**Background**

An online toy brand wants a hand-operated toy grabber claw with an octopus theme, for children from six years. They will use it to pick up balls, fruit and toys from the floor. Parcels get dropped, and most returns come from broken parts or from toys put together wrongly at home.

**Goals**

- Pick up and hold a 67 mm tennis ball of 58 g and a 75 mm apple of 150 g.
- Reach at least 390 mm from palm to fingertips, with an overall length below 500 mm.
- Work in one hand. The fingers need to open no more than 70 mm from the palm.
- Close empty with no more than 20 N, and open by itself when let go, in any attitude.
- Weigh less than 160 g.

**Constraints**

- 100,000 a year.
- Survives a hard squeeze of 100 N on the trigger, and a 1 m drop onto a hard floor.
- Ships in a box no larger than 260 x 240 x 70 mm. Work left to the buyer may need one cross-head screwdriver and nothing else, and pieces that could go in the wrong way round must not fit that way.
- Toy safety to EN 71-1 and ASTM F963: no sharp edges, and no screw point within a child's reach.
- Indoor and garden use, with no upkeep.
- It sells for about 10 US dollars, so the packed toy should leave the factory for less than 2 dollars.
- The maker is a general toy factory with plastic moulding, blow moulding, pad printing, sewing and hand assembly. Suppliers nearby make tools, springs, wire forms, stampings, turned parts, electronics, screws and cartons.

## Design

### What the hand gives and the apple asks

The apple weighs 0.15 x 9.81 = 1.5 N. The hand gives about 20 N in an easy squeeze and 100 N in a hard one. I estimate that 20 N at the trigger presses one finger on a ball with 4 N. If the other two balance it, the three normal forces add up to about 8.6 N, and friction of 0.17 holds the apple. Soft fingers should give that. So no leverage is needed, and the trigger can pull the claw one to one.

The 100 N squeeze sizes the structure, except where the trigger's stop asks for more. It puts the pulling member in tension and the fixed shaft in compression.

### A shaft made of two halves

The obvious shaft is a closed tube with a rod inside. Moulded 217 mm long with half a degree of draft, its bore would grow by 217 x tan 0.5° = 1.9 mm a side, more than the 1.5 mm wall. An extruded tube avoids that, but its ends then need separate fittings, which the price doesn't allow.

Instead the stem is one half of a 15 mm round bar and the pull rod the other. Both are open mouldings. The rod's 2 mm spine rides in the stem's hollow.

A bare half tube is weak in compression. Its second moment is 141 mm4, so over the 162 mm between its ends it buckles at π² x 2,200 x 141 / 162² = 117 N. That is too close to 100 N, with the load 4.3 mm off its centroid. Two ribs in the stem therefore reach across the seam into the rod's hollow. They raise the second moment to an estimated 475 mm4 and the buckling load to about 390 N, twice the 190 N that the trigger's stop may take.

### Fingers that are also hinges and spring

Three rigid jaws would need three links, nine pins and a return spring, sixteen pieces in all. The cost aim rules that out. Each finger is instead one moulding in TPU of Shore 50 D: a ladder of two strips joined by four rungs. The hub holds the outer strip and the end cap pulls the inner one, so the finger curls inward.

The thumb's tip starts 76 mm from the claw's axis and 92 mm from its own inner root. To reach the axis it must turn through about 50°. The strips' roots are 19 mm apart, so a pull of 20 mm gives roughly 20/19 rad, or 60°, which leaves something for the strips' own give. The stroke is 24 mm.

The outer strip is pushed, so it is 2.7 mm thick and has a keel. The inner one is only pulled, and is 1.8 mm. The inner tab is moulded 1.2 mm beyond its hook, so the fitted fingers hold the slide on its stop with about 1 N. The slide weighs about 0.35 N, so the claw also opens when it points upward.

### A thumb and a pair

Fingers at 120° would each press back at the thumb with only cos 60° = 0.5 of their force. Here the pair's planes stand 30° either side of the thumb's, which gives 0.87. The cost is that the thumb's hook takes nearly half of the pull. On the cap that hook has a 3.5 mm prong where the pair's have 3.2, and its post is blended and braced.

### Hub, face and end cap

The hub must join the shaft, hold three fingers and guide the cap. A drum 30 mm high and closed at both ends can't be cored in one piece, so its face is a separate plate on three screws. The cap's sleeve slides in that plate. With the trigger released, 4.7 mm of sleeve is still inside. At full pull the cap's tray stops 1.5 mm short of the hub's rim.

### Grip and trigger

The palm rests on a wavy bar and the fingers pull a loop toward it. From palm bar to finger scallops is 46 mm at the lowest point and 61 mm at the hump. The trigger's window is 62 mm wide and about 18 high.

The bar under the window is the part of the trigger that bends most, and the 100 N squeeze isn't its worst load. With rigid mouldings the trigger would meet its stop on a ball at about 250 N. Their give brings that down to perhaps 155 N, and 170 N on an apple, which an older child can reach. With hinged ends the bar then carries 170 x 64 / 4 = 2,720 N mm. ABS yields near 40 MPa. A bar 5.5 mm high, with a section modulus of about 69 mm3, would see 39 MPa and could snap in the child's hand.

The bar is therefore 7.5 mm high. Its modulus is about 117 mm3, which makes 23 MPa at 170 N and 14 MPa at 100 N. It also gives about 1 mm less, so the stop may take 190 N instead, and the bar 26 MPa. The thumb's post is sized for 170 N and is to be tested at 190 N.

### Materials and moulds

The rigid pieces are ABS. Polystyrene is cheaper but brittle, and the toy will be dropped. Colour is in the resin, so nothing is painted.

At 100,000 a year every piece can have its own steel mould. To keep those cheap, the pieces are shaped to open straight. The finger is drawn sideways through its ladder, and the core passes through the hub's step to form the eyes on its neck. Only the rod needs a side pin, for its screw pilot.

The bought parts are seven 2.6 x 8 tapping screws and one washer-head screw of the same thread. All pilots are blind, so no point comes through. There are no cables or hoses.

### Put together at home

Assembled, the toy is 450 mm long and can't fit the box, so it ships as a kit. The factory screws the face into the hub. The buyer then:

1. slides the rod into the hub, flat to flat, puts the cap on it from the front and fits the washer-head screw;
2. lays the stem on its back and the trigger in it;
3. lays rod and head on top, with the rod's pegs in the trigger's eyes and the stem's bosses in the hub's;
4. adds the collar and then the grip, each with two screws from above;
5. pushes each finger sideways into its two hooks.

Three pieces are keyed. One of the cap's ridges is larger, the rod has a flat, and the trigger's tongue is cut back on one side over a step in the rod. For service the same screws open the toy again.

### Check against the brief

- **Ball and apple:** the open tips lie on a circle about 147 mm across, so both pass. Holding 150 g is to be tested.
- **Reach:** met, 435 mm open and about 430 shut, where 390 is asked.
- **Length:** met, 450 mm released and a few more in mid-stroke, below the 500.
- **Hand opening:** met, 61 mm at most of the 70 allowed.
- **Closing force:** estimated at 16 N, to be tested.
- **Opens by itself:** 1 N against 0.35 N, with friction and the creep of the preloaded fingers to be tested.
- **Mass:** estimated at about 142 g with the present shaft. A stronger one adds to that, and is to be weighed against the 160 g.
- **Hard squeeze:** the sums for the stem's buckling and the trigger's bar hold. The 2 mm sides of the trigger's window, which the bar's ends bend, and the rod's pegs are still to be worked out. They, the thumb's post and the other pieces in the load path are to be tested at the 190 N that the trigger's stop may take.
- **Drop:** not shown. A fall can bend the shaft sideways, where it is weak (see below), so it must be strengthened first and the toy then is to be tested.
- **Box:** met for the longest piece, the 250 mm rod in 260, and the tallest, the 54 mm hub in 70. The packing is to be tried.
- **Home assembly:** one screwdriver, met. Rod, cap and trigger go in one way only. The whole build is to be tried with parents.
- **Safety:** not met yet, as the shaft can break in a child's hands (see below). Screw points are enclosed once the toy is built. The kit's five loose screws have bare points, so the carton must ask for an adult to build it. The standards are to be tested.
- **Garden use:** nothing needs oil; wear and weathering are to be tested.
- **Volume:** served by one steel mould per piece. The finger's must give 300,000 a year, and its number of cavities is to be worked out.
- **Cost:** not costed, which must be done against the 2 dollars before release. The one-piece fingers, the absence of spring and pins, and the nearly slide-free moulds serve it.

These weak spots remain, and I accept only the last two:

- Nothing ties the two halves of the shaft together between their ends. An estimated 20 N sideways on the grip, with the head held fast, would yield it. A child who tugs at a caught claw exceeds that, and a snapped half has sharp edges. The shaft must be made stronger in bending before release, and a test must prove it. Still to be worked out are the tug it has to take and a section that takes it, with the rod free to slide its 24 mm and the toy under 160 g. A thicker bar also changes the hub's neck, the collar and the cap's sleeve. The model below still shows the weaker shaft.
- There is no latch, so the hand must keep squeezing.
- The cap's screw head stands 1.65 mm proud toward whatever is held.

design.py (build123d, millimetres) builds the pieces and their assembly, and ends with product, the parts list, where each made piece names the folder of its shop programs. Its other words: bodies: what moves as one, the first standing still; joins: how the copies of a body hold; joints: a tree, each at 0 in the pose drawn; holds_by: the pair that keeps a setting, or hand, or load; lifted: off the floor for this move; flexible: thin and springy; stops: copies that meet at the end of a range; loops: pins that close a linkage; order: each copy with the way it comes from, and how far; show: about six seconds of the product at work; flexes: a piece that bends as the hinge; bends: pressed aside as the other moves; limbs: a latch, tab or flap that bends as part of its piece; yearly: how many are made in a year; spec: the ratings, loads, sizes and flows of such a product; tools: tool points with their payload.

FILE: design.py
"""Octopus claw: a hand-worked reaching toy. The trigger draws a rod and an end cap, and the cap curls three ladder fingers."""
import functools
import math

from build123d import *


# All mouldings
WALL = 1.5
RIB = 1.1
DRAFT = 1  # degrees
FINE_DRAFT = 0.6  # on ribs, bores and sliding faces
PLAY = 0.25  # a side, between pieces that slide
LEAD = 0.4  # lead-in chamfers
LENGTH = 450
STROKE = 24  # of trigger, rod and cap, until the trigger nests in the palm bar
SHUT = 20  # the empty fingertips all but touch here

# Pan-head tapping screws 2.6 x 8 and their bosses
SCREW_D, SCREW_L, SCREW_PITCH, SCREW_POINT = 2.6, 8, 1.17, 2.1
HEAD_D, HEAD_H = 4.9, 2.15
WASHER_D, WASHER_H = 8, 0.6
PILOT_D, PILOT_L = 2, 7.2
CLEAR_D, COUNTERBORE_D = 2.9, 5.4
BOSS_D, BOSS_PROUD, BOSS_SEAT_D = 5.2, 2.6, 5.7  # the stem's bosses stand across the seam, and pilot grip and collar
SCREW_SEAT = BOSS_PROUD + WALL

# Grip frame: corners as (x, y, radius), from the floor of its window
GRIP_H, GRIP_W, GRIP_D, WINDOW_W, GRIP_BAR = 121, 89, 15, 69, 9
GRIP_OUTLINE = [(-GRIP_W / 2, -GRIP_BAR, 9), (GRIP_W / 2, -GRIP_BAR, 9), (GRIP_W / 2, 98, 20), (-18.5, 69.5, 16), (-GRIP_W / 2, 89, 7.5)]
GRIP_WINDOW = [(-WINDOW_W / 2, 0, 4.5), (WINDOW_W / 2, 0, 4.5), (WINDOW_W / 2, 83.5, 16), (-16.5, 59, 18), (-WINDOW_W / 2, 66.5, 5.5)]
GRIP_SIDE_RIBS, GRIP_PALM_RIB = (15, 45), 17
RIM_R = 0.5

# Socket: one half on the grip and one on the stem
SOCKET_L, SOCKET_W, SOCKET_NOSE_W, SOCKET_H, SOCKET_R = 34, 50, 20, 6.5, 10.5
SOCKET_STEP_W, SOCKET_STEP_L = 27, 2
SOCKET_RIB_FIRST, SOCKET_RIB_PITCH, SOCKET_RIB_LENGTHS, SOCKET_RIB_W, SOCKET_RIB_H = 4.5, 8, (46, 41, 31, 20), 2, 1.3
SOCKET_SCREWS = [(x, -SOCKET_RIB_FIRST - SOCKET_RIB_PITCH) for x in (-15, 15)]
RAIL_X = 8.5  # rails for the rod's ears

# Trigger, from the underside of its loop
TRIGGER_H, TRIGGER_W, LOOP_H, TRIGGER_GAP = 99, 66, 49, 0.5
TRIGGER_D, TRIGGER_FLANGE = 14, 1.9
TRIGGER_OUTLINE = [(-TRIGGER_W / 2, 0, 2.5), (TRIGGER_W / 2, 0, 2.5), (TRIGGER_W / 2, 56, 12.8), (-15, 34.5, 22), (-TRIGGER_W / 2, 40.6, 4)]
SCALLOPS, SCALLOP_Y, SCALLOP_RISE, TRIGGER_BAR, TRIGGER_SIDE, TRIGGER_CORNER_R, TRIGGER_RIB_X = 3, 23, 3, 7.5, 2, 1.5, 5
STALK_D, STALK_L, STALK_WEB = 11, 28, 2
TONGUE_L = TRIGGER_H - LOOP_H - STALK_L
TONGUE_W, TONGUE_RIB = 6.6, 3  # narrower than the stalk, so that it runs between the stem's ribs
ROD_END = 26.5  # from the loop to the rod's rear end
EYE_BORE, PEG_PLAY, PEG_L, PEGS = 3.8, 0.3, 5.2, (9.5, 18.5)  # the rod's pegs, from its rear end; the stem keeps the tongue on them
KEY_FROM = sum(PEGS) / 2  # beyond this the tongue is cut back on one side, over a step of the rod's spine: the trigger goes in one way only

# Stem and pull rod: each is half of one round bar
STEM_L, BAR_D = 217, 15
BORE_R = BAR_D / 2 - WALL
ROD_L, ROD_PIN_L, ROD_DISC_T, EAR_W, EAR_T = 250, 7.5, 2.5, 18, 2
EAR_L = SOCKET_L - WALL + TRIGGER_GAP - ROD_END
ROD_PIN_D = 6.2
ROD_FLAT = BORE_R - PLAY  # top of the spine, and the flat of the end disc
SPINE_T, SPINE_FROM, SPINE_RAMP, ROD_RIB_PITCH, ROD_RIBS = 2, 24, 6, 24, 9
# Two ribs of the stem reach across the seam into the rod, from cup to socket. They bring its centroid as near the line of pull as the rod's, so that the seam stays shut
STEM_RIB_X, STEM_RIB_T, STEM_RIB_FLOOR = TONGUE_W / 2 + PLAY, 1.3, 1.5
SUCKER_PITCH, SUCKER_X, SUCKER_D, SUCKER_H, DIMPLE_R, DIMPLE_DEPTH = 12, 3.8, 6.8, 0.8, 2.2, 0.6
STEM_SUCKERS, STEM_SUCKER_FIRST, ROD_SUCKERS, ROD_SUCKER_FIRST = 13, 45, 11, 42

# Cup round the hub's neck: one half on the stem, the other is the collar
CUP_D, CUP_RING_L, CUP_L, CUP_BLOCK_W, CUP_BLOCK_H, CUP_BULGE_R = 47, 9.5, 21, 40, 7.5, 13
CUP_RING_EDGE_R, CUP_BLOCK_EDGE_R, CUP_BLEND_R = 1, 1.6, 3
CUP_SCREW_X, CUP_SCREW_Y = 14, 14
CUP_SCREWS = [(x, CUP_SCREW_Y) for x in (-CUP_SCREW_X, CUP_SCREW_X)]

# Hub, from its front rim
HUB_H, HUB_R, HUB_BAND_H, HUB_BAND_EDGE_R, HUB_UPPER_R, HUB_EDGE_R = 30, 33, 13, 0.9, 31.5, 1.5
LOBE_ANGLES, LOBE_R, LOBE_PROUD, LOBE_TAPER_L, LOBE_UPPER_R, LOBE_INSET, LOBE_WALL, LOBE_BLEND_R = (90, 210, 330), 7, 4.5, 5, 6, 1, 1.8, 2.5
STEP_R, STEP_H = CUP_D / 2 - WALL - PLAY, 7.3
NECK_R, NECK_H = BAR_D / 2 + PLAY + WALL, CUP_L - WALL - 0.3
STRAP_T, STRAP_X, STRAP_WINDOW_W, STRAP_HOLE_W = 2, 18.2, 5.6, 5.2  # two eyes on the neck take the stem's bosses
FLUTE_SIDE, FLUTE_BACK = 4.6, 6  # the drum is cut back above the hooks of the two paired fingers
FACE_T, FACE_INSET, FACE_COLLAR_H, FACE_WELL_D, FACE_WELL_H = 1.8, 0.3, 5.5, 8, 3.5
FACE_PARTING = FACE_T - LEAD
FACE_SCREW_R, FACE_SCREW_ANGLES, POST_D, POST_HOLE_D = 20, (30, 150, 270), 5.8, 3.4

# End cap, from its face
CAP_H, CAP_W, TRAY_H, SLEEVE_D = 36, 42, 5.5, 19.4
CAP_OUTLINE = [(7.5, 20.5, 2), (16, 13.5, 1), (11, 4.9, 0), (CAP_W / 2, -0.9, 1.5), (CAP_W / 2, -4.5, 2), (14, -14.6, 2)]  # right half
RIDGE_W, RIDGE_REACH = 2.2, (13, 11.6, 11.6)  # one ridge is larger, so that the cap goes in one way only
SLEEVE_PLAY = 0.1  # a side in the hub's face, at the sleeve's root; its draft adds 0.1 with the trigger pulled and 0.35 with it released
CAP_WELL_D, CAP_BOSS_D, CAP_SEAT = 16, 9.4, 0.5
CAP_PLAY = 0.15  # a side round the rod
CAP_HOOK_DROP, CAP_POST_BACK = 0.5, 6.5  # each hook hangs just below the face, on a post that reaches in under the tray
CAP_SUCKERS, CAP_SUCKER_H = [(6.4, 14, 7), (0, 18, 2.6), (0, 12, 3.4), (10.3, -9.5, 7), (16, -3.5, 4.5)], 0.6  # x, y, diameter

# Hooks on hub and cap, and the fingers' tabs that snap sideways into them: a thumb in front faces a pair of fingers behind
THUMB_Y, PAIR_X, PAIR_Y, PAIR_ANGLE = -38, 26.5, 23, 30
SEATS = [((0, THUMB_Y), 270, 1), ((PAIR_X, PAIR_Y), 90 - PAIR_ANGLE, -1), ((-PAIR_X, PAIR_Y), 90 + PAIR_ANGLE, 1)]  # place on the hub, outward way, open side
ROOT_SPAN = 19  # from the hub's hook inward to the cap's
HOOK_H, HOOK_MOUTH, HOOK_END = 5.5, 7, 6.8
STOUT_PRONG = 3.2  # the fingers pull the cap's hooks outward and push the hub's inward: the prong on that side is stiff
# The thumb alone opposes the pair: its hook on the cap is stouter, and its post is blended into the tray and braced by a web
THUMB_PRONG, THUMB_HOOK_END, THUMB_BLEND_R, THUMB_WEB = 3.5, 7.4, 1, 5
CAP_HOOKS = [(THUMB_PRONG, THUMB_HOOK_END), (STOUT_PRONG, HOOK_END), (STOUT_PRONG, HOOK_END)]
PRONG, BARB, BARB_LAND = 1.6, 1.1, 0.4  # the other springs; its barb has a 20 degree ramp and catches the tab by 0.6 to 0.8
TAB_T, TAB_W, SHOULDER_T, SHOULDER_L, SHOULDER_PLAY, SLOT_PLAY = 2.2, 7, 2.5, 6.4, 0.2, 0.15
SLOT_W = TAB_T + 2 * SLOT_PLAY
NECK_L = 2  # the neck that bends at the outer root

# Finger: x outward from the hub's hook, y up from the floor. It is drawn as moulded, in its open curve
FINGER_GRADE = "Shore 50 D, flexural modulus 100 to 120 MPa"
PRELOAD = 1.2  # the inner tab is moulded so far beyond its hook, and its shoulder is drawn into it: fitted, the three fingers hold the slide on its stop with 1 N
OUTER_T, INNER_T = 2.7, 1.8  # the outer strip is pushed and the inner one pulled
FINGER_ROOT_W, FINGER_TIP_W, FLARE, TIP_L = 16, 8, 38, 10
OUTER_BOW, INNER_BOW = 4, 2.5
RUNGS = [(25, 27, 8, 1.8), (42, 44, 9, 1.8), (60, 62, 10, 2), (77, 80, 10, 2)]  # from the tip along the outer and the inner strip, width, thickness at the ends
RUNG_BELLY = 0.4  # so much thicker in the middle
WEB_L = 2  # the web that bends at the inner root
KNEE = 78.5  # the outer strip bends most about here, where its keel runs out at the last rung
KEEL_FROM, KEEL_RAMP, KEEL_TO, KEEL_H, KEEL_T = 78, 6, 114, 8, 1.8
RIDGES, RIDGE_FIRST, RIDGE_PITCH, RIDGE_D = 12, 7.5, 9.5, 1.3
PADS = [(6, 3.2), (12, 6.4), (18.5, 4.4), (26.5, 8), (35, 5), (43.5, 9), (52, 5), (60.5, 9), (69, 5), (77.5, 9), (86, 5)]  # suckers: from the tip, diameter
PAD_H, PAD_DRAFT = 0.8, 20

# Heights above the floor, with the trigger released
SOCKET_Z = LENGTH - GRIP_H + SOCKET_L
TRIGGER_Z = SOCKET_Z + TRIGGER_GAP
ROD_Z = TRIGGER_Z - ROD_END
CUP_Z = SOCKET_Z - STEM_L
HUB_Z = CUP_Z - HUB_H
CAP_Z = ROD_Z - ROD_L - WALL - CAP_SEAT
OUTER_TAB = Vector(0, HUB_Z + HOOK_H / 2 + SHOULDER_PLAY)  # its lower shoulder bears on the hook
INNER_TAB = Vector(-ROOT_SPAN, CAP_Z - CAP_HOOK_DROP - HOOK_H / 2 - SHOULDER_PLAY - PRELOAD)
TAB_REACH = HOOK_H / 2 + SHOULDER_PLAY + SHOULDER_T
INNER_HINGE = INNER_TAB - Vector(0, TAB_REACH + WEB_L / 2)
FAR = 300  # longer than any piece


def rounded(corners):
    """A polygon whose corners (x, y, radius) are rounded."""
    with BuildSketch() as shape:
        Polygon(*[corner[:2] for corner in corners], align=None)
        for x, y, radius in corners:
            if radius:
                fillet(shape.vertices().sort_by_distance((x, y, 0))[0], radius)
    return shape.sketch


def both_sides(right):
    """The corners of a right half, and their mirror image, counter-clockwise."""
    return counter_clockwise(right + [(-x, y, radius) for x, y, radius in reversed(right)])


def counter_clockwise(corners):
    """The corners in counter-clockwise order."""
    area = sum(a[0] * b[1] - b[0] * a[1] for a, b in zip(corners, corners[1:] + corners[:1]))
    return corners if area > 0 else corners[::-1]


def strip(width, y0, y1, x=0, radius=0):
    """A rectangle about x, from y0 to y1."""
    return rounded([(x - width / 2, y0, radius), (x + width / 2, y0, radius), (x + width / 2, y1, radius), (x - width / 2, y1, radius)])


def grown(sketch, amount):
    """The sketch offset outward, or inward if the amount is negative."""
    with BuildSketch() as shape:
        add(sketch)
        if amount:
            offset(amount=amount, kind=Kind.INTERSECTION)
    return shape.sketch


def drafted(sketch, start, end, angle=DRAFT):
    """The sketch drawn along Z from start to end, narrowing as it goes; a negative angle widens it."""
    way = (0, 0, math.copysign(1, end - start))
    with BuildPart() as prism:
        extrude(Pos(0, 0, start) * sketch, abs(end - start), dir=way)
        draft([face for face in prism.faces() if abs(face.normal_at().Z) < 0.5], Plane((0, 0, start), z_dir=way), angle)
    return prism.part


def cone(diameter, start, end, angle=DRAFT):
    """A round pin along Z that has its diameter at start and narrows toward end; a negative angle widens it."""
    radii = [diameter / 2, diameter / 2 - abs(end - start) * math.tan(math.radians(angle))]
    with BuildPart() as pin:
        with Locations((0, 0, (start + end) / 2)):
            Cone(*(radii if end > start else radii[::-1]), abs(end - start))
    return pin.part


def turned(corners):
    """A profile of corners (r, z, radius) revolved about Z."""
    with BuildPart() as body:
        revolve(Plane.XZ * rounded(counter_clockwise(corners)), Axis.Z)
    return body.part


def bar(radius, y0, y1):
    """A round bar along Y."""
    with BuildPart() as body:
        with BuildSketch(Plane.XZ.offset(-y1)):
            Circle(radius)
        extrude(amount=y1 - y0)
    return body.part


def arched(plan, section, angle=DRAFT):
    """What lies both over a drafted plan and under a section that runs along Y."""
    with BuildPart() as body:
        add(drafted(plan, 0, section.bounding_box().max.Y + 1, angle))
        extrude(Plane.XZ * section, FAR, both=True, mode=Mode.INTERSECT)
    return body.part


def saddle(height, radius, blend=1):
    """Section of a flat plate with a round bulge in its middle."""
    with BuildSketch() as section:
        Rectangle(FAR, 2 * height)
        Circle(radius)
        fillet([v for v in section.vertices() if abs(v.X) < radius], blend)
    return section.sketch


def eased(body, radius):
    """The half body with its sharp outside edges above the seam rounded."""
    def sharp(edge):
        middle = edge.position_at(0.5)
        normals = [face.normal_at(middle) for face in body.faces() if any(edge.is_same(e) for e in face.edges())]
        return middle.Z > 0.1 and len(normals) == 2 and normals[0].get_angle(normals[1]) > 60
    return body.fillet(radius, [edge for edge in body.edges() if sharp(edge)])


@functools.cache
def socket(inset=0, top=-SOCKET_STEP_L):
    """Half of the socket, or with an inset the room inside it."""
    plan = rounded(both_sides([(SOCKET_NOSE_W / 2, -SOCKET_L, 2), (SOCKET_W / 2, -GRIP_BAR, 2), (SOCKET_W / 2, top, 2)]))
    return arched(grown(plan, -inset), saddle(SOCKET_H - inset, SOCKET_R - inset))


@functools.cache
def socket_ribs():
    """The four cross ribs on a half of the socket."""
    with BuildPart() as ribs:
        for k, length in enumerate(SOCKET_RIB_LENGTHS):
            y = -SOCKET_RIB_FIRST - k * SOCKET_RIB_PITCH
            plan = strip(length, y - SOCKET_RIB_W / 2, y + SOCKET_RIB_W / 2, radius=0.8)
            add(arched(plan, saddle(SOCKET_H + SOCKET_RIB_H, SOCKET_R + SOCKET_RIB_H)))
    return ribs.part


def socket_rails(gap, top=-SOCKET_STEP_L):
    """Two rails for the rod's ears that end so far from the seam."""
    with BuildPart() as rails:
        for x in (-RAIL_X, RAIL_X):
            add(drafted(strip(WALL + 0.1, -SOCKET_L, 0, x), SOCKET_R, gap, FINE_DRAFT))
        add(socket(WALL / 2, top), mode=Mode.INTERSECT)
    return rails.part


@functools.cache
def cup(inset=0):
    """Half of the cup from its rim at y = 0, or with an inset the room inside it, which runs out past the rim."""
    with BuildSketch() as ring:
        Circle(CUP_D / 2 - inset)
    with BuildPart() as body:
        for plan, section in ((strip(CUP_D + 4, -4 * bool(inset), CUP_RING_L - inset), ring.sketch),
                              (strip(CUP_BLOCK_W - 2 * inset, CUP_RING_L / 2, CUP_L - inset), saddle(CUP_BLOCK_H - inset, CUP_BULGE_R - inset, CUP_BLEND_R + inset))):
            add(arched(plan, section) if inset else eased(arched(plan, section), CUP_RING_EDGE_R if section is ring.sketch else CUP_BLOCK_EDGE_R))
    return body.part


@functools.cache
def sucker_pair():
    """Two dimpled suckers side by side on the round bar, drawn along the mould's pull."""
    crown = BAR_D / 2 + SUCKER_H
    lean = math.asin(SUCKER_X / BAR_D * 2) * 0.9
    reach = crown + DIMPLE_R - DIMPLE_DEPTH
    with BuildPart() as pair:
        with Locations((-SUCKER_X, 0), (SUCKER_X, 0)):
            add(cone(SUCKER_D, 1, crown + 1, 3))
        add(bar(crown, -SUCKER_D, SUCKER_D), mode=Mode.INTERSECT)
        with Locations(*[(side * reach * math.sin(lean), 0, reach * math.cos(lean)) for side in (-1, 1)]):
            Sphere(DIMPLE_R, rotation=(90, 0, 0), mode=Mode.SUBTRACT)
    return pair.part


def screw_hole():
    """Counterbore and clearance hole for a screw that enters from +Z and bears at SCREW_SEAT."""
    with BuildPart() as hole:
        add(cone(COUNTERBORE_D, SCREW_SEAT, SOCKET_R, -DRAFT))
        add(cone(CLEAR_D, BOSS_PROUD - 0.1, SCREW_SEAT, -DRAFT))
    return hole.part


def pilot():
    """A screw's pilot hole along +Z from its mouth at z = 0, with a lead-in."""
    return turned([(0, 0, 0), (PILOT_D / 2 + LEAD, 0, 0), (PILOT_D / 2, LEAD, 0), (PILOT_D / 2 - 0.06, PILOT_L, 0), (0, PILOT_L, 0)])


def boss(length, diameter=BOSS_D):
    """A screw boss along +Z from its chamfered end at z = 0."""
    root = diameter / 2 + length * math.tan(math.radians(FINE_DRAFT))
    return turned([(0, 0, 0), (diameter / 2 - 0.3, 0, 0), (diameter / 2, 0.3, 0), (root, length, 0), (0, length, 0)])


def make_grip():
    """X across, Y along the stem, Z toward the side that has the socket."""
    outline, window = rounded(GRIP_OUTLINE), rounded(GRIP_WINDOW)
    half, lean = GRIP_D / 2, GRIP_D / 2 * math.tan(math.radians(DRAFT))
    with BuildSketch() as channels:
        add(grown(outline, -WALL))
        add(grown(window, WALL), mode=Mode.SUBTRACT)
        with Locations(*[(0, y) for y in GRIP_SIDE_RIBS]):
            Rectangle(FAR, RIB, mode=Mode.SUBTRACT)
        with Locations(*[(x, GRIP_SIDE_RIBS[-1] + 5) for x in (-GRIP_PALM_RIB, GRIP_PALM_RIB)]):
            Rectangle(RIB, GRIP_H, align=(Align.CENTER, Align.MIN), mode=Mode.SUBTRACT)
    with BuildSketch() as notch:
        add(strip(SOCKET_W + 2 * PLAY, -SOCKET_L, -SOCKET_STEP_L + PLAY))
        add(strip(SOCKET_STEP_W + 2 * PLAY, -SOCKET_L, 5))
    with BuildPart() as grip:
        # H section: two walls, a web between them and six cross ribs
        add(drafted(outline, 0, half))
        add(drafted(grown(window, lean), half, 0), mode=Mode.SUBTRACT)
        fillet(grip.edges().group_by(Axis.Z)[-1], RIM_R)
        for pocket in channels.faces():
            add(drafted(pocket, half, WALL / 2, FINE_DRAFT), mode=Mode.SUBTRACT)
        mirror(about=Plane.XY)
        # the stem's half of the socket lies in a notch
        add(drafted(grown(notch.sketch, lean), -half, 0), mode=Mode.SUBTRACT)
        add(eased(socket(0, -WALL / 2), 0.8))
        add(socket_ribs())
        add(socket(WALL, -WALL / 2), mode=Mode.SUBTRACT)
        add(socket_rails(PLAY + EAR_T + PLAY, -WALL / 2))
        with Locations(*SOCKET_SCREWS):
            add(cone(COUNTERBORE_D + 2 * WALL, SOCKET_H - WALL / 2, 0.3))
            add(cone(BOSS_SEAT_D, 0, BOSS_PROUD), mode=Mode.SUBTRACT)
            add(screw_hole(), mode=Mode.SUBTRACT)
        # ways for the stalk and the rod
        add(bar(STALK_D / 2 + PLAY, -GRIP_BAR, 1), mode=Mode.SUBTRACT)
        add(bar(BAR_D / 2 + PLAY, -SOCKET_L - 1, -GRIP_BAR), mode=Mode.SUBTRACT)
        # a recess clears the rod's rear end, so that the palm bar stops the pull
        add(arched(strip(EAR_W + 3 * PLAY, -2 * WALL, -WALL), saddle(PLAY + EAR_T + PLAY, BAR_D / 2 + PLAY, 0.2)), mode=Mode.SUBTRACT)
    return grip.part


def finger_window(top=0):
    """The trigger's window under its three scallops; top raises them."""
    width = TRIGGER_W - 2 * WALL
    cusps = [(width / 2 - k * width / SCALLOPS, SCALLOP_Y + top) for k in range(SCALLOPS + 1)]
    with BuildSketch() as window:
        with BuildLine():
            Polyline(cusps[-1], (-width / 2, TRIGGER_BAR), (width / 2, TRIGGER_BAR), cusps[0])
            for a, b in zip(cusps, cusps[1:]):
                SagittaArc(a, b, -SCALLOP_RISE)
        make_face()
    return window.sketch


def make_trigger():
    """X across, Y along the stem, Z toward the rod's shell."""
    outline, half = rounded(TRIGGER_OUTLINE), TRIGGER_D / 2
    with BuildSketch() as window:
        add(finger_window())
        add(strip(TRIGGER_W - 2 * TRIGGER_SIDE, 0, LOOP_H), mode=Mode.INTERSECT)
        fillet(window.vertices(), TRIGGER_CORNER_R)
    with BuildSketch() as pocket:
        add(grown(outline, -WALL))
        add(finger_window(WALL), mode=Mode.SUBTRACT)
        add(strip(FAR, -1, SCALLOP_Y + WALL), mode=Mode.SUBTRACT)
    with BuildSketch() as channels:
        add(strip(TRIGGER_W - 2 * TRIGGER_SIDE, TRIGGER_FLANGE, TRIGGER_BAR - TRIGGER_FLANGE, radius=0.6))
        with Locations((-TRIGGER_RIB_X, 0), (TRIGGER_RIB_X, 0)):
            Rectangle(RIB, FAR, mode=Mode.SUBTRACT)
    with BuildSketch() as stalk:
        Circle(STALK_D / 2)
    eyes, end = [(0, -ROD_END - y) for y in PEGS], -STALK_L - TONGUE_L
    with BuildSketch() as stalk_ribs:
        add(strip(STALK_WEB, -STALK_L, WALL / 2))
        add(strip(STALK_D + 2, -STALK_L, -STALK_L + WALL))
        add(strip(TONGUE_RIB, end + LEAD, -STALK_L))
        with Locations(*eyes):
            Circle(TONGUE_W / 2 - 0.05)
    with BuildPart() as trigger:
        add(drafted(outline, 0, half, FINE_DRAFT))
        fillet(trigger.edges().group_by(Axis.Z)[-1], RIM_R)
        add(drafted(window.sketch, half, 0, FINE_DRAFT), mode=Mode.SUBTRACT)
        add(drafted(pocket.sketch, half, WALL / 2, FINE_DRAFT), mode=Mode.SUBTRACT)
        # the lower bar is an H section with two cross ribs
        for channel in channels.faces():
            add(drafted(channel, half, WALL / 2, FINE_DRAFT), mode=Mode.SUBTRACT)
        # a cross-shaped stalk, a disc, and beyond it the tongue with two eyes
        add(arched(stalk_ribs.sketch, stalk.sketch, FINE_DRAFT))
        add(drafted(strip(STALK_D - 0.2, -STALK_L + WALL / 2, WALL / 2), 0, STALK_WEB / 2))
        add(drafted(strip(TONGUE_W, end, -STALK_L + WALL, radius=0.6), 0, STALK_WEB / 2, FINE_DRAFT))
        with Locations(*eyes):
            add(cone(EYE_BORE, 0, half, -FINE_DRAFT), mode=Mode.SUBTRACT)
        mirror(about=Plane.XY)
        # the tongue's end is cut back over the step of the rod's spine
        add(drafted(strip(STALK_D, end - 1, -ROD_END - KEY_FROM + PLAY), STALK_WEB / 2, half, -DRAFT), mode=Mode.SUBTRACT)
    return trigger.part


def stem_ribs():
    """The stem's two inner ribs, rooted in its wall and shaped to the rod's hollow beyond the seam."""
    front, rear = -STEM_L + CUP_L - WALL + 0.3, TRIGGER_GAP - STALK_L - 1
    with BuildPart(mode=Mode.PRIVATE) as room:
        add(bar(BORE_R + WALL / 2, -STEM_L, 0))
        split(bisect_by=Plane.XY)
        add(bar(BORE_R - PLAY, -STEM_L, 0))
        add(drafted(strip(2 * BORE_R, -SOCKET_L + WALL / 2, 0), 0, SOCKET_R) & socket(WALL / 2))
    with BuildPart() as ribs:
        add(drafted(strip(STEM_RIB_T + 0.2, front, rear, STEM_RIB_X + STEM_RIB_T / 2 + 0.1), SOCKET_R, -BORE_R, FINE_DRAFT))
        add(drafted(strip(BORE_R - STEM_RIB_X, front + 0.2, -SOCKET_L + WALL / 2, (BORE_R + STEM_RIB_X + STEM_RIB_T) / 2), BORE_R, STEM_RIB_FLOOR, FINE_DRAFT))
        add(room.part, mode=Mode.INTERSECT)
        mirror(about=Plane.YZ)
    return ribs.part


def make_stem():
    """X across, Y along the stem from the top of the socket, Z toward its outside."""
    with BuildPart() as stem:
        # half a round bar with its suckers
        add(bar(BAR_D / 2, -STEM_L + CUP_L - 1, -SOCKET_L + 1))
        split(bisect_by=Plane.XY)
        with Locations(*[(0, -STEM_SUCKER_FIRST - k * SUCKER_PITCH) for k in range(STEM_SUCKERS)]):
            add(sucker_pair())
        # half socket, with the step that fills the notch in the grip's inner wall
        add(eased(socket(), 0.8))
        add(socket_ribs())
        add(arched(strip(SOCKET_STEP_W, -SOCKET_STEP_L - 1.2, 0), saddle(SOCKET_H - 0.3, SOCKET_R - 0.3)))
        add(socket(WALL), mode=Mode.SUBTRACT)
        add(socket_rails(0))
        # a rib carries the hollow on through the socket, and keeps the trigger's tongue on its pegs
        with BuildPart(mode=Mode.PRIVATE) as keeper:
            add(drafted(strip(WALL, -SOCKET_L, 0), SOCKET_R, BORE_R - 1, FINE_DRAFT))
            add(socket(WALL / 2), mode=Mode.INTERSECT)
            add(bar(BORE_R, -SOCKET_L, 0), mode=Mode.SUBTRACT)
        add(keeper.part)
        # half cup round the hub's neck, and the hollow from end to end
        with Locations((0, -STEM_L)):
            add(cup())
            add(cup(WALL), mode=Mode.SUBTRACT)
        add(bar(BORE_R, -STEM_L + CUP_L - 2 * WALL, -SOCKET_L + 2 * WALL), mode=Mode.SUBTRACT)
        add(bar(STALK_D / 2 + PLAY, -GRIP_BAR, 1), mode=Mode.SUBTRACT)
        add(stem_ribs())
        # four screw bosses
        for places, floor in ((SOCKET_SCREWS, SOCKET_H), ([(x, y - STEM_L) for x, y in CUP_SCREWS], CUP_BLOCK_H)):
            with Locations(*[(x, y, -BOSS_PROUD) for x, y in places]):
                add(boss(BOSS_PROUD + floor - WALL / 2))
                add(pilot(), mode=Mode.SUBTRACT)
    return stem.part


def make_collar():
    """X across, Y along the stem from its rim, Z toward its outside."""
    pad, side = COUNTERBORE_D / 2 + RIB + 0.2, CUP_BLOCK_W / 2 - WALL / 2
    with BuildPart() as collar:
        add(cup())
        add(cup(WALL), mode=Mode.SUBTRACT)
        # two screw seats, tied to the side walls, that go over the stem's bosses as far as the hub's straps
        for x, y in CUP_SCREWS:
            near, far = x - math.copysign(pad, x), math.copysign(side, x)
            plan = rounded(counter_clockwise([(near, y - pad, pad - 0.5), (far, y - pad, 0), (far, y + pad, 0), (near, y + pad, pad - 0.5)]))
            add(drafted(plan, CUP_BLOCK_H - WALL / 2, STRAP_T / 2 + PLAY))
        with Locations(*CUP_SCREWS):
            add(cone(BOSS_SEAT_D, 0, BOSS_PROUD), mode=Mode.SUBTRACT)
            add(screw_hole(), mode=Mode.SUBTRACT)
        add(bar(BAR_D / 2 + PLAY, CUP_L - 2 * WALL, CUP_L + 1), mode=Mode.SUBTRACT)
    return collar.part


def make_rod():
    """X across, Y along the stem from its rear end, Z toward its outside."""
    disc_y = -ROD_L + ROD_PIN_L
    with BuildSketch() as disc:
        Circle(BAR_D / 2)
    with BuildPart() as rod:
        # half a tube with its suckers, and two ears that stop its return in the socket
        add(bar(BAR_D / 2, disc_y + WALL / 2, 0))
        add(drafted(strip(BAR_D + 2, disc_y, 0), PLAY, BAR_D, FINE_DRAFT), mode=Mode.INTERSECT)
        with Locations(*[(0, -ROD_SUCKER_FIRST - k * SUCKER_PITCH) for k in range(ROD_SUCKERS)]):
            add(sucker_pair())
        add(drafted(strip(EAR_W, -EAR_L, 0), PLAY, PLAY + EAR_T, FINE_DRAFT))
        add(bar(BORE_R, disc_y, 1), mode=Mode.SUBTRACT)
        # the spine rides in the stem's hollow, and runs out in two steps that seat the trigger's tongue
        steps = [(0, STALK_D / 2), (KEY_FROM - PLAY / 2, STALK_D / 2), (KEY_FROM, STALK_WEB / 2), (SPINE_FROM, STALK_WEB / 2), (SPINE_FROM + SPINE_RAMP, -ROD_FLAT), (ROD_L, -ROD_FLAT), (ROD_L, BAR_D), (0, BAR_D)]
        with BuildPart(mode=Mode.PRIVATE) as spine:
            add(drafted(strip(SPINE_T, disc_y + WALL / 2, -PEGS[0] + TONGUE_W / 2), BORE_R + WALL / 2, -BORE_R, FINE_DRAFT))
            extrude(Plane.YZ * rounded(counter_clockwise([(-y, z, 0) for y, z in steps])), SPINE_T, both=True, mode=Mode.INTERSECT)
        add(spine.part)
        # cross ribs brace the spine and guide the stem's ribs
        with BuildPart(mode=Mode.PRIVATE) as rib:
            add(drafted(strip(TONGUE_W, -RIB / 2, RIB / 2), BORE_R + WALL / 2, 2 * PLAY, FINE_DRAFT))
            add(bar(BORE_R + WALL / 2, -RIB, RIB), mode=Mode.INTERSECT)
        with Locations(*[(0, -SPINE_FROM - SPINE_RAMP - WALL - k * ROD_RIB_PITCH) for k in range(ROD_RIBS)]):
            add(rib.part)
        # two pegs for the trigger's tongue
        peg = (EYE_BORE - PEG_PLAY) / 2
        with Locations(*[(0, -y) for y in PEGS]):
            add(turned([(0, -PEG_L, 0), (peg - 0.1 - LEAD, -PEG_L, 0), (peg - 0.1, 2 * LEAD - PEG_L, 0), (peg + 0.06, BORE_R + 0.3, 0), (0, BORE_R + 0.3, 0)]))
        # end disc with its flat, and the pin that takes the cap's screw
        with BuildPart(mode=Mode.PRIVATE) as end:
            add(arched(strip(BAR_D + 2, disc_y, disc_y + ROD_DISC_T), disc.sketch, FINE_DRAFT))
            mirror(about=Plane.XY)
            split(bisect_by=Plane.XY.offset(-ROD_FLAT))
        add(end.part)
        with Locations(Location((0, -ROD_L, 0), (-90, 0, 0))):
            add(boss(ROD_PIN_L + WALL / 2, ROD_PIN_D))
            add(pilot(), mode=Mode.SUBTRACT)
    return rod.part


def seat_place(seat, inward=0):
    """The frame of a finger's hook: X outward, Y along the slot."""
    (x, y), angle, side = seat
    return Location((x, y, 0), (0, 0, angle)) * Pos(-inward, 0)


def hook(back, side, sprung=1):
    """Plan of a hook, open toward that side: a slot between a stiff prong that reaches back so far and a sprung one with a barb, outward (1) or inward (-1)."""
    slot, end, mouth = SLOT_W / 2, TAB_W / 2 + SLOT_PLAY, HOOK_MOUTH
    corners = [(-back, -HOOK_END, 0.6), (slot + PRONG, -HOOK_END, 1.2), (slot + PRONG, mouth, 0.5), (slot, mouth, 0), (slot - BARB, end + BARB_LAND, 0), (slot - BARB, end, 0),
               (slot, end, 0), (slot, -end - PLAY, 0.4), (-slot, -end - PLAY, 0.4), (-slot, mouth - 1.6, 0), (-slot - 0.6, mouth, 0), (-back, mouth, 0.6)]
    return rounded(counter_clockwise([(sprung * x, side * y, radius) for x, y, radius in corners]))


def cap_hook_window(seat):
    """The room above one of the cap's hooks, beside the tray."""
    near, closed = -SLOT_W / 2 - PRONG - PLAY, -TAB_W / 2 - SLOT_PLAY - PLAY - 0.2
    plan = rounded(counter_clockwise([(x, seat[2] * y, 0) for x, y in ((near, closed), (HOOK_END, closed), (HOOK_END, HOOK_MOUTH + 2), (near, HOOK_MOUTH + 2))]))
    return drafted(seat_place(seat, ROOT_SPAN) * plan, -CAP_HOOK_DROP, TRAY_H + 1, -DRAFT)


def hook_core(back):
    """Plan of the pocket that cores a hook, from its inner prong to so far behind the slot."""
    prong = SLOT_W / 2 + WALL
    return strip(back - prong, -TAB_W / 2, TAB_W / 2, -(back + prong) / 2, 0.4)


def flutes(grow=0):
    """Plans of the two flutes in the drum."""
    back, wall = -FLUTE_BACK - grow, -FLUTE_SIDE - grow
    return [seat_place(seat) * rounded(counter_clockwise([(back, seat[2] * wall, 0.8 + grow), (HUB_R, seat[2] * wall, 0), (HUB_R, seat[2] * HUB_R, 0), (back, seat[2] * HUB_R, 0)])) for seat in SEATS[1:]]


def hub_plan(radius, inset):
    """Plan of the room in the hub: a circle less the three lobes and the two flutes."""
    with BuildSketch() as plan:
        Circle(radius - inset)
        with PolarLocations(HUB_R, len(LOBE_ANGLES), LOBE_ANGLES[0]):
            Circle(LOBE_R - WALL + inset, mode=Mode.SUBTRACT)
        add(flutes(inset), mode=Mode.SUBTRACT)
    return plan.sketch


def hub_room(inset=WALL):
    """The room inside the hub's drum and step."""
    with BuildPart() as room:
        add(drafted(hub_plan(HUB_R, inset), 0, HUB_BAND_H - inset, FINE_DRAFT))
        add(drafted(hub_plan(HUB_UPPER_R, inset), 0, HUB_H - inset, FINE_DRAFT))
        add(cone(2 * (STEP_R - inset), HUB_H - 2 * inset, HUB_H + STEP_H - inset))
    return room.part


def drum(radius, lobe_x, lobe_radius, height, edge):
    """One step of the drum, with the three lobes blended into it and its upper edge rounded."""
    with BuildSketch() as plan:
        Circle(radius)
        with PolarLocations(lobe_x, len(LOBE_ANGLES), LOBE_ANGLES[0]):
            Circle(lobe_radius)
        fillet([v for v in plan.vertices() if abs(math.hypot(v.X, v.Y) - radius) < 0.01 < abs(v.Y)], LOBE_BLEND_R)
    with BuildPart() as body:
        add(drafted(plan.sketch, 0, height))
        fillet(body.edges().group_by(Axis.Z)[-1], edge)
    return body.part


def lobe_loft(rows):
    """A round body through rows of (z, x, radius)."""
    with BuildPart() as body:
        for z, x, radius in rows:
            with BuildSketch(Plane.XY.offset(z)):
                with Locations((x, 0)):
                    Circle(radius)
        loft(ruled=True)
    return body.part


def lobe_ends():
    """What a lobe at +X adds to the drum: its end that stands proud of the rim, and the taper between its two sizes."""
    with BuildPart() as ends:
        with Locations((HUB_R, 0)):
            add(cone(2 * LOBE_R, 0, -LOBE_PROUD))
        fillet(ends.edges().group_by(Axis.Z)[0], 0.6)
        add(lobe_loft([(HUB_BAND_H - 1, HUB_R, LOBE_R - 0.3), (HUB_BAND_H + LOBE_TAPER_L + 1, HUB_R - LOBE_INSET, LOBE_UPPER_R - 0.5)]))
    return ends.part


def lobe_hole(wall=LOBE_WALL):
    """The hole that cores a lobe at +X from the front."""
    with BuildPart() as hole:
        add(lobe_loft([(-LOBE_PROUD, HUB_R, LOBE_R - wall), (HUB_BAND_H - 1, HUB_R, LOBE_R - wall - 0.3),
                       (HUB_BAND_H + LOBE_TAPER_L, HUB_R - LOBE_INSET, LOBE_UPPER_R - wall - 0.3), (HUB_H - wall, HUB_R - LOBE_INSET, LOBE_UPPER_R - wall - 0.5)]))
        fillet(hole.edges().group_by(Axis.Z)[-1], HUB_EDGE_R - wall / 2)
    return hole.part


def keyed(radius, flat):
    """A circle with a flat toward +Y."""
    with BuildSketch() as plan:
        Circle(radius)
        add(strip(FAR, flat, FAR), mode=Mode.SUBTRACT)
    return plan.sketch


def strap_windows():
    """The windows under the neck's two straps, which open down through the step."""
    top = HUB_H + CUP_SCREW_Y + BOSS_D / 2 + PLAY
    with BuildPart() as windows:
        for z, grow, width in ((HUB_H + STEP_H - 2 * WALL, 0.15, STRAP_HOLE_W), (top, 0, STRAP_T + 0.4)):
            with BuildSketch(Plane.XY.offset(z)):
                with Locations((CUP_SCREW_X, 0)):
                    Rectangle(STRAP_WINDOW_W + 2 * grow, width)
        loft(ruled=True)
        mirror(about=Plane.YZ)
    return windows.part


def post_hole(grow=0):
    """The hole that cores a screw post at +X from behind, and its notch in the step."""
    top, floor = HUB_H + STEP_H + 1, FACE_INSET + FACE_WELL_H + WALL + PILOT_L + WALL
    with BuildPart() as hole:
        with Locations((FACE_SCREW_R, 0)):
            add(cone(POST_HOLE_D + 2 * grow, top, floor - grow, FINE_DRAFT))
        add(drafted(strip(4, -POST_HOLE_D / 2 - 0.1 - grow, POST_HOLE_D / 2 + 0.1 + grow, FACE_SCREW_R + 2), top, HUB_H, FINE_DRAFT))
    return hole.part


def make_hub():
    """Z along the stem from its front rim; the thumb's hook is toward -Y."""
    step, neck, post = HUB_H + STEP_H, HUB_H + NECK_H, FACE_INSET + FACE_WELL_H + WALL
    with BuildPart() as hub:
        # a stepped drum with two flutes and three cored lobes
        add(drum(HUB_R, HUB_R, LOBE_R, HUB_BAND_H, HUB_BAND_EDGE_R))
        add(drum(HUB_UPPER_R, HUB_R - LOBE_INSET, LOBE_UPPER_R - 0.05, HUB_H, HUB_EDGE_R))
        add(turned([(0, HUB_H, 0), (STEP_R, HUB_H, 0), (STEP_R - 0.15, step, 0.8), (0, step, 0)]))
        for flute in flutes():
            add(drafted(flute, 0, HUB_H + 1, -FINE_DRAFT), mode=Mode.SUBTRACT)
        for angle in LOBE_ANGLES:
            add(Rot(0, 0, angle) * lobe_ends())
        # three hooks, each on two webs
        for seat, back in zip(SEATS, (-THUMB_Y - HUB_R - 0.1, FLUTE_BACK - 0.1, FLUTE_BACK - 0.1)):
            add(drafted(seat_place(seat) * hook(back + 1, seat[2]), 0, HOOK_H, FINE_DRAFT))
            add(drafted(seat_place(seat) * hook_core(back), 0, HOOK_H, -FINE_DRAFT), mode=Mode.SUBTRACT)
        add(hub_room(), mode=Mode.SUBTRACT)
        for angle in LOBE_ANGLES:
            add(Rot(0, 0, angle) * lobe_hole(), mode=Mode.SUBTRACT)
        # the neck, keyed to the rod, and a strap on each side
        add(drafted(keyed(NECK_R, BORE_R + WALL), step - WALL / 2, neck, FINE_DRAFT))
        add(drafted(strip(2 * STRAP_X, -STRAP_T / 2, STRAP_T / 2), step - WALL / 2, neck, FINE_DRAFT))
        add(strap_windows(), mode=Mode.SUBTRACT)
        add(drafted(keyed(BAR_D / 2 + PLAY + 0.15, BORE_R + 0.15), step - 2 * WALL, neck, FINE_DRAFT), mode=Mode.SUBTRACT)
        chamfer(hub.faces().sort_by(Axis.Z)[-1].inner_wires()[0].edges(), LEAD)
        # three posts for the face's screws
        for angle in FACE_SCREW_ANGLES:
            with Locations(Rot(0, 0, angle) * Pos(FACE_SCREW_R, 0, post)):
                add(cone(POST_D, 0, HUB_H - post - WALL / 2, -FINE_DRAFT))
                add(pilot(), mode=Mode.SUBTRACT)
            with BuildPart(mode=Mode.PRIVATE) as head:
                with Locations((FACE_SCREW_R, 0)):
                    add(cone(POST_D, post, step - WALL / 2, -FINE_DRAFT))
                add(cone(2 * (STEP_R - WALL / 2), HUB_H - WALL, step), mode=Mode.INTERSECT)
            add(Rot(0, 0, angle) * head.part)
            add(Rot(0, 0, angle) * post_hole(), mode=Mode.SUBTRACT)
    return hub.part


def sleeve_plan(grow=0):
    """The cap's sleeve with its three ridges."""
    with BuildSketch() as plan:
        Circle(SLEEVE_D / 2 + grow)
        for angle, reach in zip(LOBE_ANGLES, RIDGE_REACH):
            Rectangle(reach + grow, RIDGE_W + 2 * grow, rotation=angle, align=(Align.MIN, Align.CENTER))
    return plan.sketch


def make_hub_face():
    """Z along the stem from its front."""
    plan = hub_plan(HUB_R, WALL + PLAY)
    with BuildPart() as face:
        # a plate that fills the hub's mouth, a collar that guides the sleeve, and three screw wells
        add(drafted(plan, FACE_PARTING, 0))
        add(drafted(plan, FACE_PARTING, FACE_T, 45))
        add(cone(SLEEVE_D + 2 * PLAY + 2 * WALL, FACE_T, FACE_COLLAR_H))
        add(drafted(sleeve_plan(SLEEVE_PLAY), FACE_PARTING, 0, -FINE_DRAFT), mode=Mode.SUBTRACT)
        add(drafted(sleeve_plan(SLEEVE_PLAY), FACE_PARTING, FACE_COLLAR_H, -FINE_DRAFT), mode=Mode.SUBTRACT)
        chamfer(face.faces().sort_by(Axis.Z)[0].inner_wires()[0].edges(), LEAD)
        with PolarLocations(FACE_SCREW_R, len(FACE_SCREW_ANGLES), FACE_SCREW_ANGLES[0]):
            add(cone(FACE_WELL_D + 2 * WALL, FACE_T, FACE_WELL_H + WALL))
            add(cone(FACE_WELL_D, 0, FACE_WELL_H), mode=Mode.SUBTRACT)
            add(cone(CLEAR_D + 0.1, FACE_WELL_H, FACE_WELL_H + WALL), mode=Mode.SUBTRACT)
    return face.part


def cap_well(grow=0):
    """The ring-shaped well in the cap's face, round the boss for the rod's pin."""
    top = CAP_SEAT + ROD_PIN_L - 0.3 + grow
    return turned([(0, 0, 0), (CAP_WELL_D / 2 + grow, 0, 0), (CAP_WELL_D / 2 - 0.3 + grow, top, 0), (CAP_BOSS_D / 2 + 0.15 - grow, top, 0), (CAP_BOSS_D / 2 - grow, CAP_SEAT + grow, 0), (0, CAP_SEAT + grow, 0)])


def thumb_braces(post):
    """Plans of the blend in front of the thumb's post, whose face lies so far from the hook's middle, and of the web behind it."""
    edge, tip, back = CAP_OUTLINE[-1][1], THUMB_Y + ROOT_SPAN - SLOT_W / 2 - THUMB_PRONG + 1, -THUMB_HOOK_END
    blend = [(-post - 1, edge + 1, 0), (-post - 1, tip, 0), (-post, tip, 0), (-post, edge, THUMB_BLEND_R), (0, edge, 0), (0, edge + 1, 0)]
    web = [(back + 1, edge + 1, 0), (back - THUMB_WEB, edge + 1, 0), (back + 1, tip - 0.5, 0)]
    return [rounded(counter_clockwise(corners)) for corners in (blend, web)]


def make_cap():
    """Z along the stem from its face; the thumb's hook is toward -Y."""
    outline, socket_z = rounded(both_sides(CAP_OUTLINE)), CAP_SEAT + WALL
    floor, bore, pin = socket_z + ROD_PIN_L - 0.3, BAR_D / 2 + CAP_PLAY, ROD_PIN_D / 2 + CAP_PLAY
    post = TAB_W / 2 + SLOT_PLAY + PLAY
    with BuildSketch() as pockets:
        add(grown(outline, -WALL + 0.2))
        for post_at in ((seat_place(seat, ROOT_SPAN + CAP_POST_BACK / 2) * Pos(0, -seat[2] * (post + HOOK_END) / 2)).position for seat in SEATS):
            Rectangle(CAP_W, WALL, rotation=math.degrees(math.atan2(post_at.Y, post_at.X)), align=(Align.MIN, Align.CENTER), mode=Mode.SUBTRACT)
        Circle(BAR_D / 2, mode=Mode.SUBTRACT)
    with BuildPart() as cap:
        # a three-lobed tray, and three hooks that hang from it on posts
        add(drafted(outline, 0, TRAY_H))
        for brace, height in zip(thumb_braces(post), (TRAY_H, WALL)):
            add(drafted(brace, 0, height))
        for seat, (prong, end) in zip(SEATS, CAP_HOOKS):
            place, side, stout = seat_place(seat, ROOT_SPAN), seat[2], SLOT_W / 2 + prong
            foot = rounded(counter_clockwise([(-CAP_POST_BACK, -side * end, 0.6), (stout, -side * end, 0.6), (stout, -side * post, 0), (-CAP_POST_BACK, -side * post, 0.6)]))
            add(drafted(place * (hook(stout, side, -1) + foot), 0, -CAP_HOOK_DROP - HOOK_H, FINE_DRAFT))
            add(drafted(place * foot, 0, TRAY_H))
            add(cap_hook_window(seat), mode=Mode.SUBTRACT)
        # a rib behind each post, and the sleeve that slides in the hub's face
        for pocket in pockets.faces():
            add(drafted(pocket, TRAY_H, WALL), mode=Mode.SUBTRACT)
        add(drafted(sleeve_plan(), 0, CAP_H, FINE_DRAFT))
        chamfer(cap.edges().group_by(Axis.Z)[-1], LEAD)
        add(turned([(0, floor, 0), (bore, floor, 0), (bore + 0.25, CAP_H - 0.3, 0), (bore + 0.55, CAP_H, 0), (0, CAP_H, 0)]), mode=Mode.SUBTRACT)
        # a rib in the sleeve bears on the rod's flat and spine
        add(drafted(strip(WALL, ROD_FLAT + CAP_PLAY, bore + WALL / 2), floor - LEAD, CAP_H - 1, FINE_DRAFT))
        # a well in the face, round the socket for the rod's pin
        add(cap_well(), mode=Mode.SUBTRACT)
        add(turned([(0, socket_z, 0), (pin, socket_z, 0), (pin + 0.1, floor - LEAD, 0), (pin + 0.1 + LEAD, floor, 0), (0, floor, 0)]), mode=Mode.SUBTRACT)
        add(cone(CLEAR_D, CAP_SEAT, socket_z, -DRAFT), mode=Mode.SUBTRACT)
        # suckers on the face
        for x, y, diameter in CAP_SUCKERS:
            with Locations(*{(x, y), (-x, y)}):
                add(cone(diameter, 0, -CAP_SUCKER_H, PAD_DRAFT))
    return cap.part


@functools.cache
def finger_lines():
    """Centre lines of the outer and the inner strip, each from the tip to its root."""
    tip = Vector(FLARE, INNER_T / 2 + 0.7)
    outer_root = OUTER_TAB - Vector(0, TAB_REACH + NECK_L)
    inner_root = INNER_HINGE - Vector(0, WEB_L / 2 + INNER_T / 2)
    with BuildLine(mode=Mode.PRIVATE):
        outer = SagittaArc(tip, outer_root, OUTER_BOW)
        inner = SagittaArc(tip - Vector(1, 0.7), inner_root, INNER_BOW)
    return outer.edge(), inner.edge()


def on_strip(line, distance):
    """The frame at a distance from the tip: Y along the strip toward its root, X outward."""
    way = line.tangent_at(distance / line.length)
    return Location(line.position_at(distance / line.length), (0, 0, math.degrees(math.atan2(-way.X, way.Y))))


def knee():
    """The point about which the outer strip bends."""
    return on_strip(finger_lines()[0], KNEE).position


def half_pad(diameter):
    """Half a sucker above Z = 0, along -X from the inner strip's centre line. Its top is drafted from the parting."""
    top = INNER_T / 2 + PAD_H
    with BuildPart() as pad:
        add(Rot(0, -90, 0) * cone(diameter, INNER_T / 2 - 0.4, top + 0.2, PAD_DRAFT))
        add(drafted(strip(2 * top, -diameter, diameter), 0, diameter), mode=Mode.INTERSECT)
    return pad.part


def make_finger():
    """X outward, Y up, the same on both sides of Z = 0."""
    outer, inner = finger_lines()
    along = ((outer @ 1 + inner @ 1) / 2 - outer @ 0).normalized()
    root = (outer @ 1 - outer @ 0).dot(along) + OUTER_T
    with BuildSketch() as strips:
        SlotArc(outer, OUTER_T)
        SlotArc(inner, INNER_T)
        Polygon(inner @ 0, outer @ 0, on_strip(outer, TIP_L).position, on_strip(inner, TIP_L).position, align=None)
        with Locations(*[on_strip(outer, RIDGE_FIRST + k * RIDGE_PITCH) * Pos(OUTER_T / 2 - 0.15, 0) for k in range(RIDGES)]):
            Circle(RIDGE_D / 2)
    width = rounded(both_sides([(FINGER_TIP_W / 2, -0.8, FINGER_TIP_W / 2 - 0.3), (FINGER_ROOT_W / 2 - 0.5, inner.length - 8, 0), (FINGER_ROOT_W / 2, root, 3)]))
    with BuildPart() as finger:
        # two strips that meet at the round tip, ridged on the back and narrowing toward the tip
        add(drafted(strips.sketch, 0, FINGER_ROOT_W / 2 + 0.5, FINE_DRAFT))
        extrude(Plane(outer @ 0, x_dir=(0, 0, 1), z_dir=Vector(0, 0, 1).cross(along)) * width, FAR, both=True, mode=Mode.INTERSECT)
        # four rungs, thinner at their ends
        for on_outer, on_inner, rung_w, rung_t in RUNGS:
            a, b = on_strip(outer, on_outer).position, on_strip(inner, on_inner).position
            span, thin, thick = (a - b).length / 2, rung_t / 2, (rung_t + RUNG_BELLY) / 2
            plan = rounded(both_sides([(thin, -span, 0), (thin, -span / 2, 0), (thick, -span / 4, 0), (thick, span / 4, 0), (thin, span / 2, 0), (thin, span, 0)]))
            add(drafted(Plane((a + b) / 2, x_dir=(a - b).cross(Vector(0, 0, 1)), z_dir=(0, 0, 1)) * plan, 0, rung_w / 2, FINE_DRAFT))
        # a keel stiffens the outer leg from the last rung to its root
        keel = [on_strip(outer, s) * Pos(-depth, 0) for s, depth in ((KEEL_FROM, 0), (KEEL_FROM + KEEL_RAMP, KEEL_H), (KEEL_TO - 3, KEEL_H), (KEEL_TO, 0), ((KEEL_FROM + KEEL_TO) / 2, 0))]
        add(drafted(rounded(counter_clockwise([(p.position.X, p.position.Y, 0) for p in keel])), 0, KEEL_T / 2))
        # each root is a neck between two shoulders
        for middle, web, length in ((OUTER_TAB, TAB_T, NECK_L), (INNER_TAB, INNER_T - 0.1, WEB_L + INNER_T / 2)):
            with BuildSketch(mode=Mode.PRIVATE) as tab:
                add(strip(TAB_T, -TAB_REACH + 0.5, TAB_REACH - 0.5))
                add(strip(web, -TAB_REACH - length, -TAB_REACH + 0.5))
                for y in (-TAB_REACH, TAB_REACH - SHOULDER_T):
                    add(strip(SHOULDER_L, y, y + SHOULDER_T, radius=0.5))
            add(drafted(Pos(middle) * tab.sketch, 0, TAB_W / 2, FINE_DRAFT))
        # suckers on the gripping face
        for distance, diameter in PADS:
            add(on_strip(inner, distance) * half_pad(diameter))
        mirror(about=Plane.XY)
    return finger.part

def screw(flange_d, flange_h):
    """A tapping screw with a cross-recessed pan head, on a flange."""
    with BuildPart() as body:
        add(turned([(0, -SCREW_L, 0), (0.25, -SCREW_L, 0), (SCREW_D / 2, SCREW_POINT - SCREW_L, 0), (SCREW_D / 2, 0, 0), (HEAD_D / 2, 0, 0), (HEAD_D / 2, HEAD_H, 1), (0, HEAD_H, 0)]))
        if flange_h:
            Cylinder(flange_d / 2, flange_h, align=(Align.CENTER, Align.CENTER, Align.MIN))
        with BuildSketch(Plane.XY.offset(HEAD_H)):
            Rectangle(SCREW_D, 0.6)
            Rectangle(0.6, SCREW_D)
        extrude(amount=-1.2, mode=Mode.SUBTRACT)
    return body.part


def make_screw():
    return screw(HEAD_D, 0)


def make_washer_screw():
    return screw(WASHER_D, WASHER_H)


def front(z):
    """Places a piece whose outside faces the front, with its origin at that height."""
    return Location((0, 0, z), (90, 0, 0))


def finger_place(seat):
    """Stands a finger upright in the plane of its two hooks."""
    return seat_place(seat) * Rot(90, 0, 0)


def in_finger(seat, point):
    """A point of a finger's own plane, in the product."""
    return list((finger_place(seat) * Pos(point)).position)


def across(seat, way=1):
    """The axis about which a finger curls inward."""
    angle = math.radians(seat[1])
    return [-way * math.sin(angle), way * math.cos(angle), 0]


if __name__ == "__main__":
    finger, tapping = make_finger(), make_screw()
    assembly = Compound(children=[
        front(SOCKET_Z) * make_grip(),  # Grip frame-1
        front(TRIGGER_Z) * make_trigger(),  # Trigger-1
        Rot(0, 0, 180) * front(SOCKET_Z) * make_stem(),  # Stem-1
        front(ROD_Z) * make_rod(),  # Pull rod-1
        front(CUP_Z) * make_collar(),  # Collar-1
        Pos(0, 0, HUB_Z) * make_hub(),  # Hub-1
        Pos(0, 0, HUB_Z + FACE_INSET) * make_hub_face(),  # Hub face-1
        Pos(0, 0, CAP_Z) * make_cap(),  # End cap-1
        *[finger_place(seat) * finger for seat in SEATS],  # Finger
        *[front(CUP_Z) * Pos(x, y, SCREW_SEAT) * tapping for x, y in CUP_SCREWS],  # Screw
        *[front(SOCKET_Z) * Pos(x, y, SCREW_SEAT) * tapping for x, y in SOCKET_SCREWS],  # Screw
        *[Rot(0, 0, angle) * Location((FACE_SCREW_R, 0, HUB_Z + FACE_INSET + FACE_WELL_H), (180, 0, 0)) * tapping for angle in FACE_SCREW_ANGLES],  # Screw
        Location((0, 0, CAP_Z + CAP_SEAT), (180, 0, 0)) * make_washer_screw(),  # Washer screw-1
    ])

TEAL, NAVY, ORANGE = "#1c6a7a plastic", "#161a4a plastic", "#e67818 plastic"
NAMES = ("thumb", "right finger", "left finger")
product = {
    "name": "Octopus robotic claw",
    "yearly": 100000,
    "pieces": {
        "Grip frame": {"folder": "grip_frame", "material": "ABS", "finish": TEAL},
        "Trigger": {"folder": "trigger", "material": "ABS", "finish": TEAL},
        "Stem": {"folder": "stem", "material": "ABS", "finish": NAVY},
        "Pull rod": {"folder": "pull_rod", "material": "ABS", "finish": NAVY},
        "Collar": {"folder": "collar", "material": "ABS", "finish": NAVY},
        "Hub": {"folder": "hub", "material": "ABS", "finish": TEAL},
        "Hub face": {"folder": "hub_face", "material": "ABS", "finish": TEAL},
        "End cap": {"folder": "end_cap", "material": "ABS", "finish": TEAL},
        "Finger": {"folder": "finger", "material": "TPU", "grade": FINGER_GRADE, "finish": ORANGE, "flexible": True},
        "Screw": {"bought": "TAPPING 2.6x8"},
        "Washer screw": {"bought": "washer-head tapping screw 2.6 x 8, head 8, cross recess", "finish": "zinc steel", "material": "steel", "grams": 0.7,
                         "threads": [{"male": True, "d": SCREW_D, "pitch": -SCREW_PITCH, "from": [0, 0, 0], "to": [0, 0, -SCREW_L]}]},
    },
    "bodies": {"frame": ["Stem-1"], "slide": ["Pull rod-1", "Trigger-1", "End cap-1", "Washer screw-1"], **{name: [f"Finger-{k}"] for k, name in enumerate(NAMES, 1)}},
    "joins": [[f"Finger-{k}", "End cap-1", "snap"] for k in (1, 2, 3)],
    # The user's hand is the only drive: the toy has no motor, cable or board. The preloaded fingers open the claw, with 1 N at the stop and 16 N when it is shut.
    # It is held in use and stored flat; set on its fingertips, it tips over at about 7 degrees.
    "joints": [
        {"name": "trigger", "type": "slide", "on": "frame", "moves": "slide", "at": [0, 0, ROD_Z], "axis": [0, 0, 1], "range": [0, STROKE], "holds_by": "hand", "lifted": True},
        *[{"name": f"{name} curl", "type": "hinge", "on": "slide", "moves": name, "at": in_finger(seat, INNER_HINGE), "axis": across(seat), "range": [0, 67], "flexes": f"Finger-{k}", "lifted": True}
          for k, (name, seat) in enumerate(zip(NAMES, SEATS), 1)],
    ],
    "limbs": [{"name": f"{name} leg", "of": f"Finger-{k}", "box": [[-ROOT_SPAN / 2, knee().Y, -FINGER_ROOT_W], [FLARE, CUP_Z, FINGER_ROOT_W]], "at": in_finger(seat, knee()), "axis": across(seat), "range": [-46, 0]}
              for k, (name, seat) in enumerate(zip(NAMES, SEATS), 1)],
    "loops": [{"between": [f"{name} leg", "frame"], "at": in_finger(seat, OUTER_TAB), "axis": across(seat)} for name, seat in zip(NAMES, SEATS)],
    # Past SHUT, or on an object, the fingers give way along their length, and their grip goes on rising to the trigger's stop, which would take some 250 N on a ball if the mouldings were rigid
    "bends": [["Finger-1", "Finger-2"], ["Finger-1", "Finger-3"], ["Finger-2", "Finger-3"]],
    "stops": [{"joint": "trigger", "at": 0, "between": ["Pull rod-1", "Grip frame-1"]}, {"joint": "trigger", "at": STROKE, "between": ["Trigger-1", "Grip frame-1"]}],
    # The stem lies on its back as the nest, and all that it takes comes from above, so that nothing loose is turned over
    "order": [
        {"group": "head", "steps": [
            {"put": ["Hub-1"]},
            {"put": ["Hub face-1"], "from": [0, 0, -1], "travel": 15},
            {"put": ["Screw-5", "Screw-6", "Screw-7"], "from": [0, 0, -1], "travel": 20},
            {"put": ["Pull rod-1"], "from": [0, 0, 1], "travel": 85},
            {"put": ["End cap-1"], "from": [0, 0, -1], "travel": 40},
            {"put": ["Washer screw-1"], "from": [0, 0, -1], "travel": 20},
        ]},
        {"put": ["Stem-1"]},
        {"put": ["Trigger-1"], "from": [0, -1, 0], "travel": 20},
        {"put": ["@head"], "from": [0, -1, 0], "travel": 45},
        {"put": ["Collar-1"], "from": [0, -1, 0], "travel": 45},
        {"put": ["Screw-1", "Screw-2"], "from": [0, -1, 0], "travel": 20},
        {"put": ["Grip frame-1"], "from": [0, -1, 0], "travel": 25},
        {"put": ["Screw-3", "Screw-4"], "from": [0, -1, 0], "travel": 20},
        *[{"put": [f"Finger-{k}"], "from": across(seat, seat[2]), "travel": 45} for k, seat in enumerate(SEATS, 1)],
    ],
    "show": [{"move": {"trigger": SHUT}, "seconds": 1.5}, {"move": {"trigger": 0}, "seconds": 1}, {"move": {"trigger": SHUT / 2}, "seconds": 1}, {"move": {"trigger": SHUT}, "seconds": 1}, {"move": {"trigger": 0}, "seconds": 1.5}],
    "tools": [{"on": "End cap-1", "at": [0, 0, CAP_Z / 2], "payload_kg": 0.15}],  # a small apple; it lies in the three fingers that the cap carries
    "spec": {
        "grams": 130,
        "size": [None, None, LENGTH],
        "work": [{"drive": "trigger", "by": "hand", "out": "thumb curl", "travel": 60, "newtons": 200}],  # 4 N on a tennis ball at a light squeeze of 20 N
        "loads": [{"joint": "trigger", "newtons": 100}],  # a hard squeeze: the thumb then presses a tennis ball with 18 N, and each of the pair with 10 N
    },
}
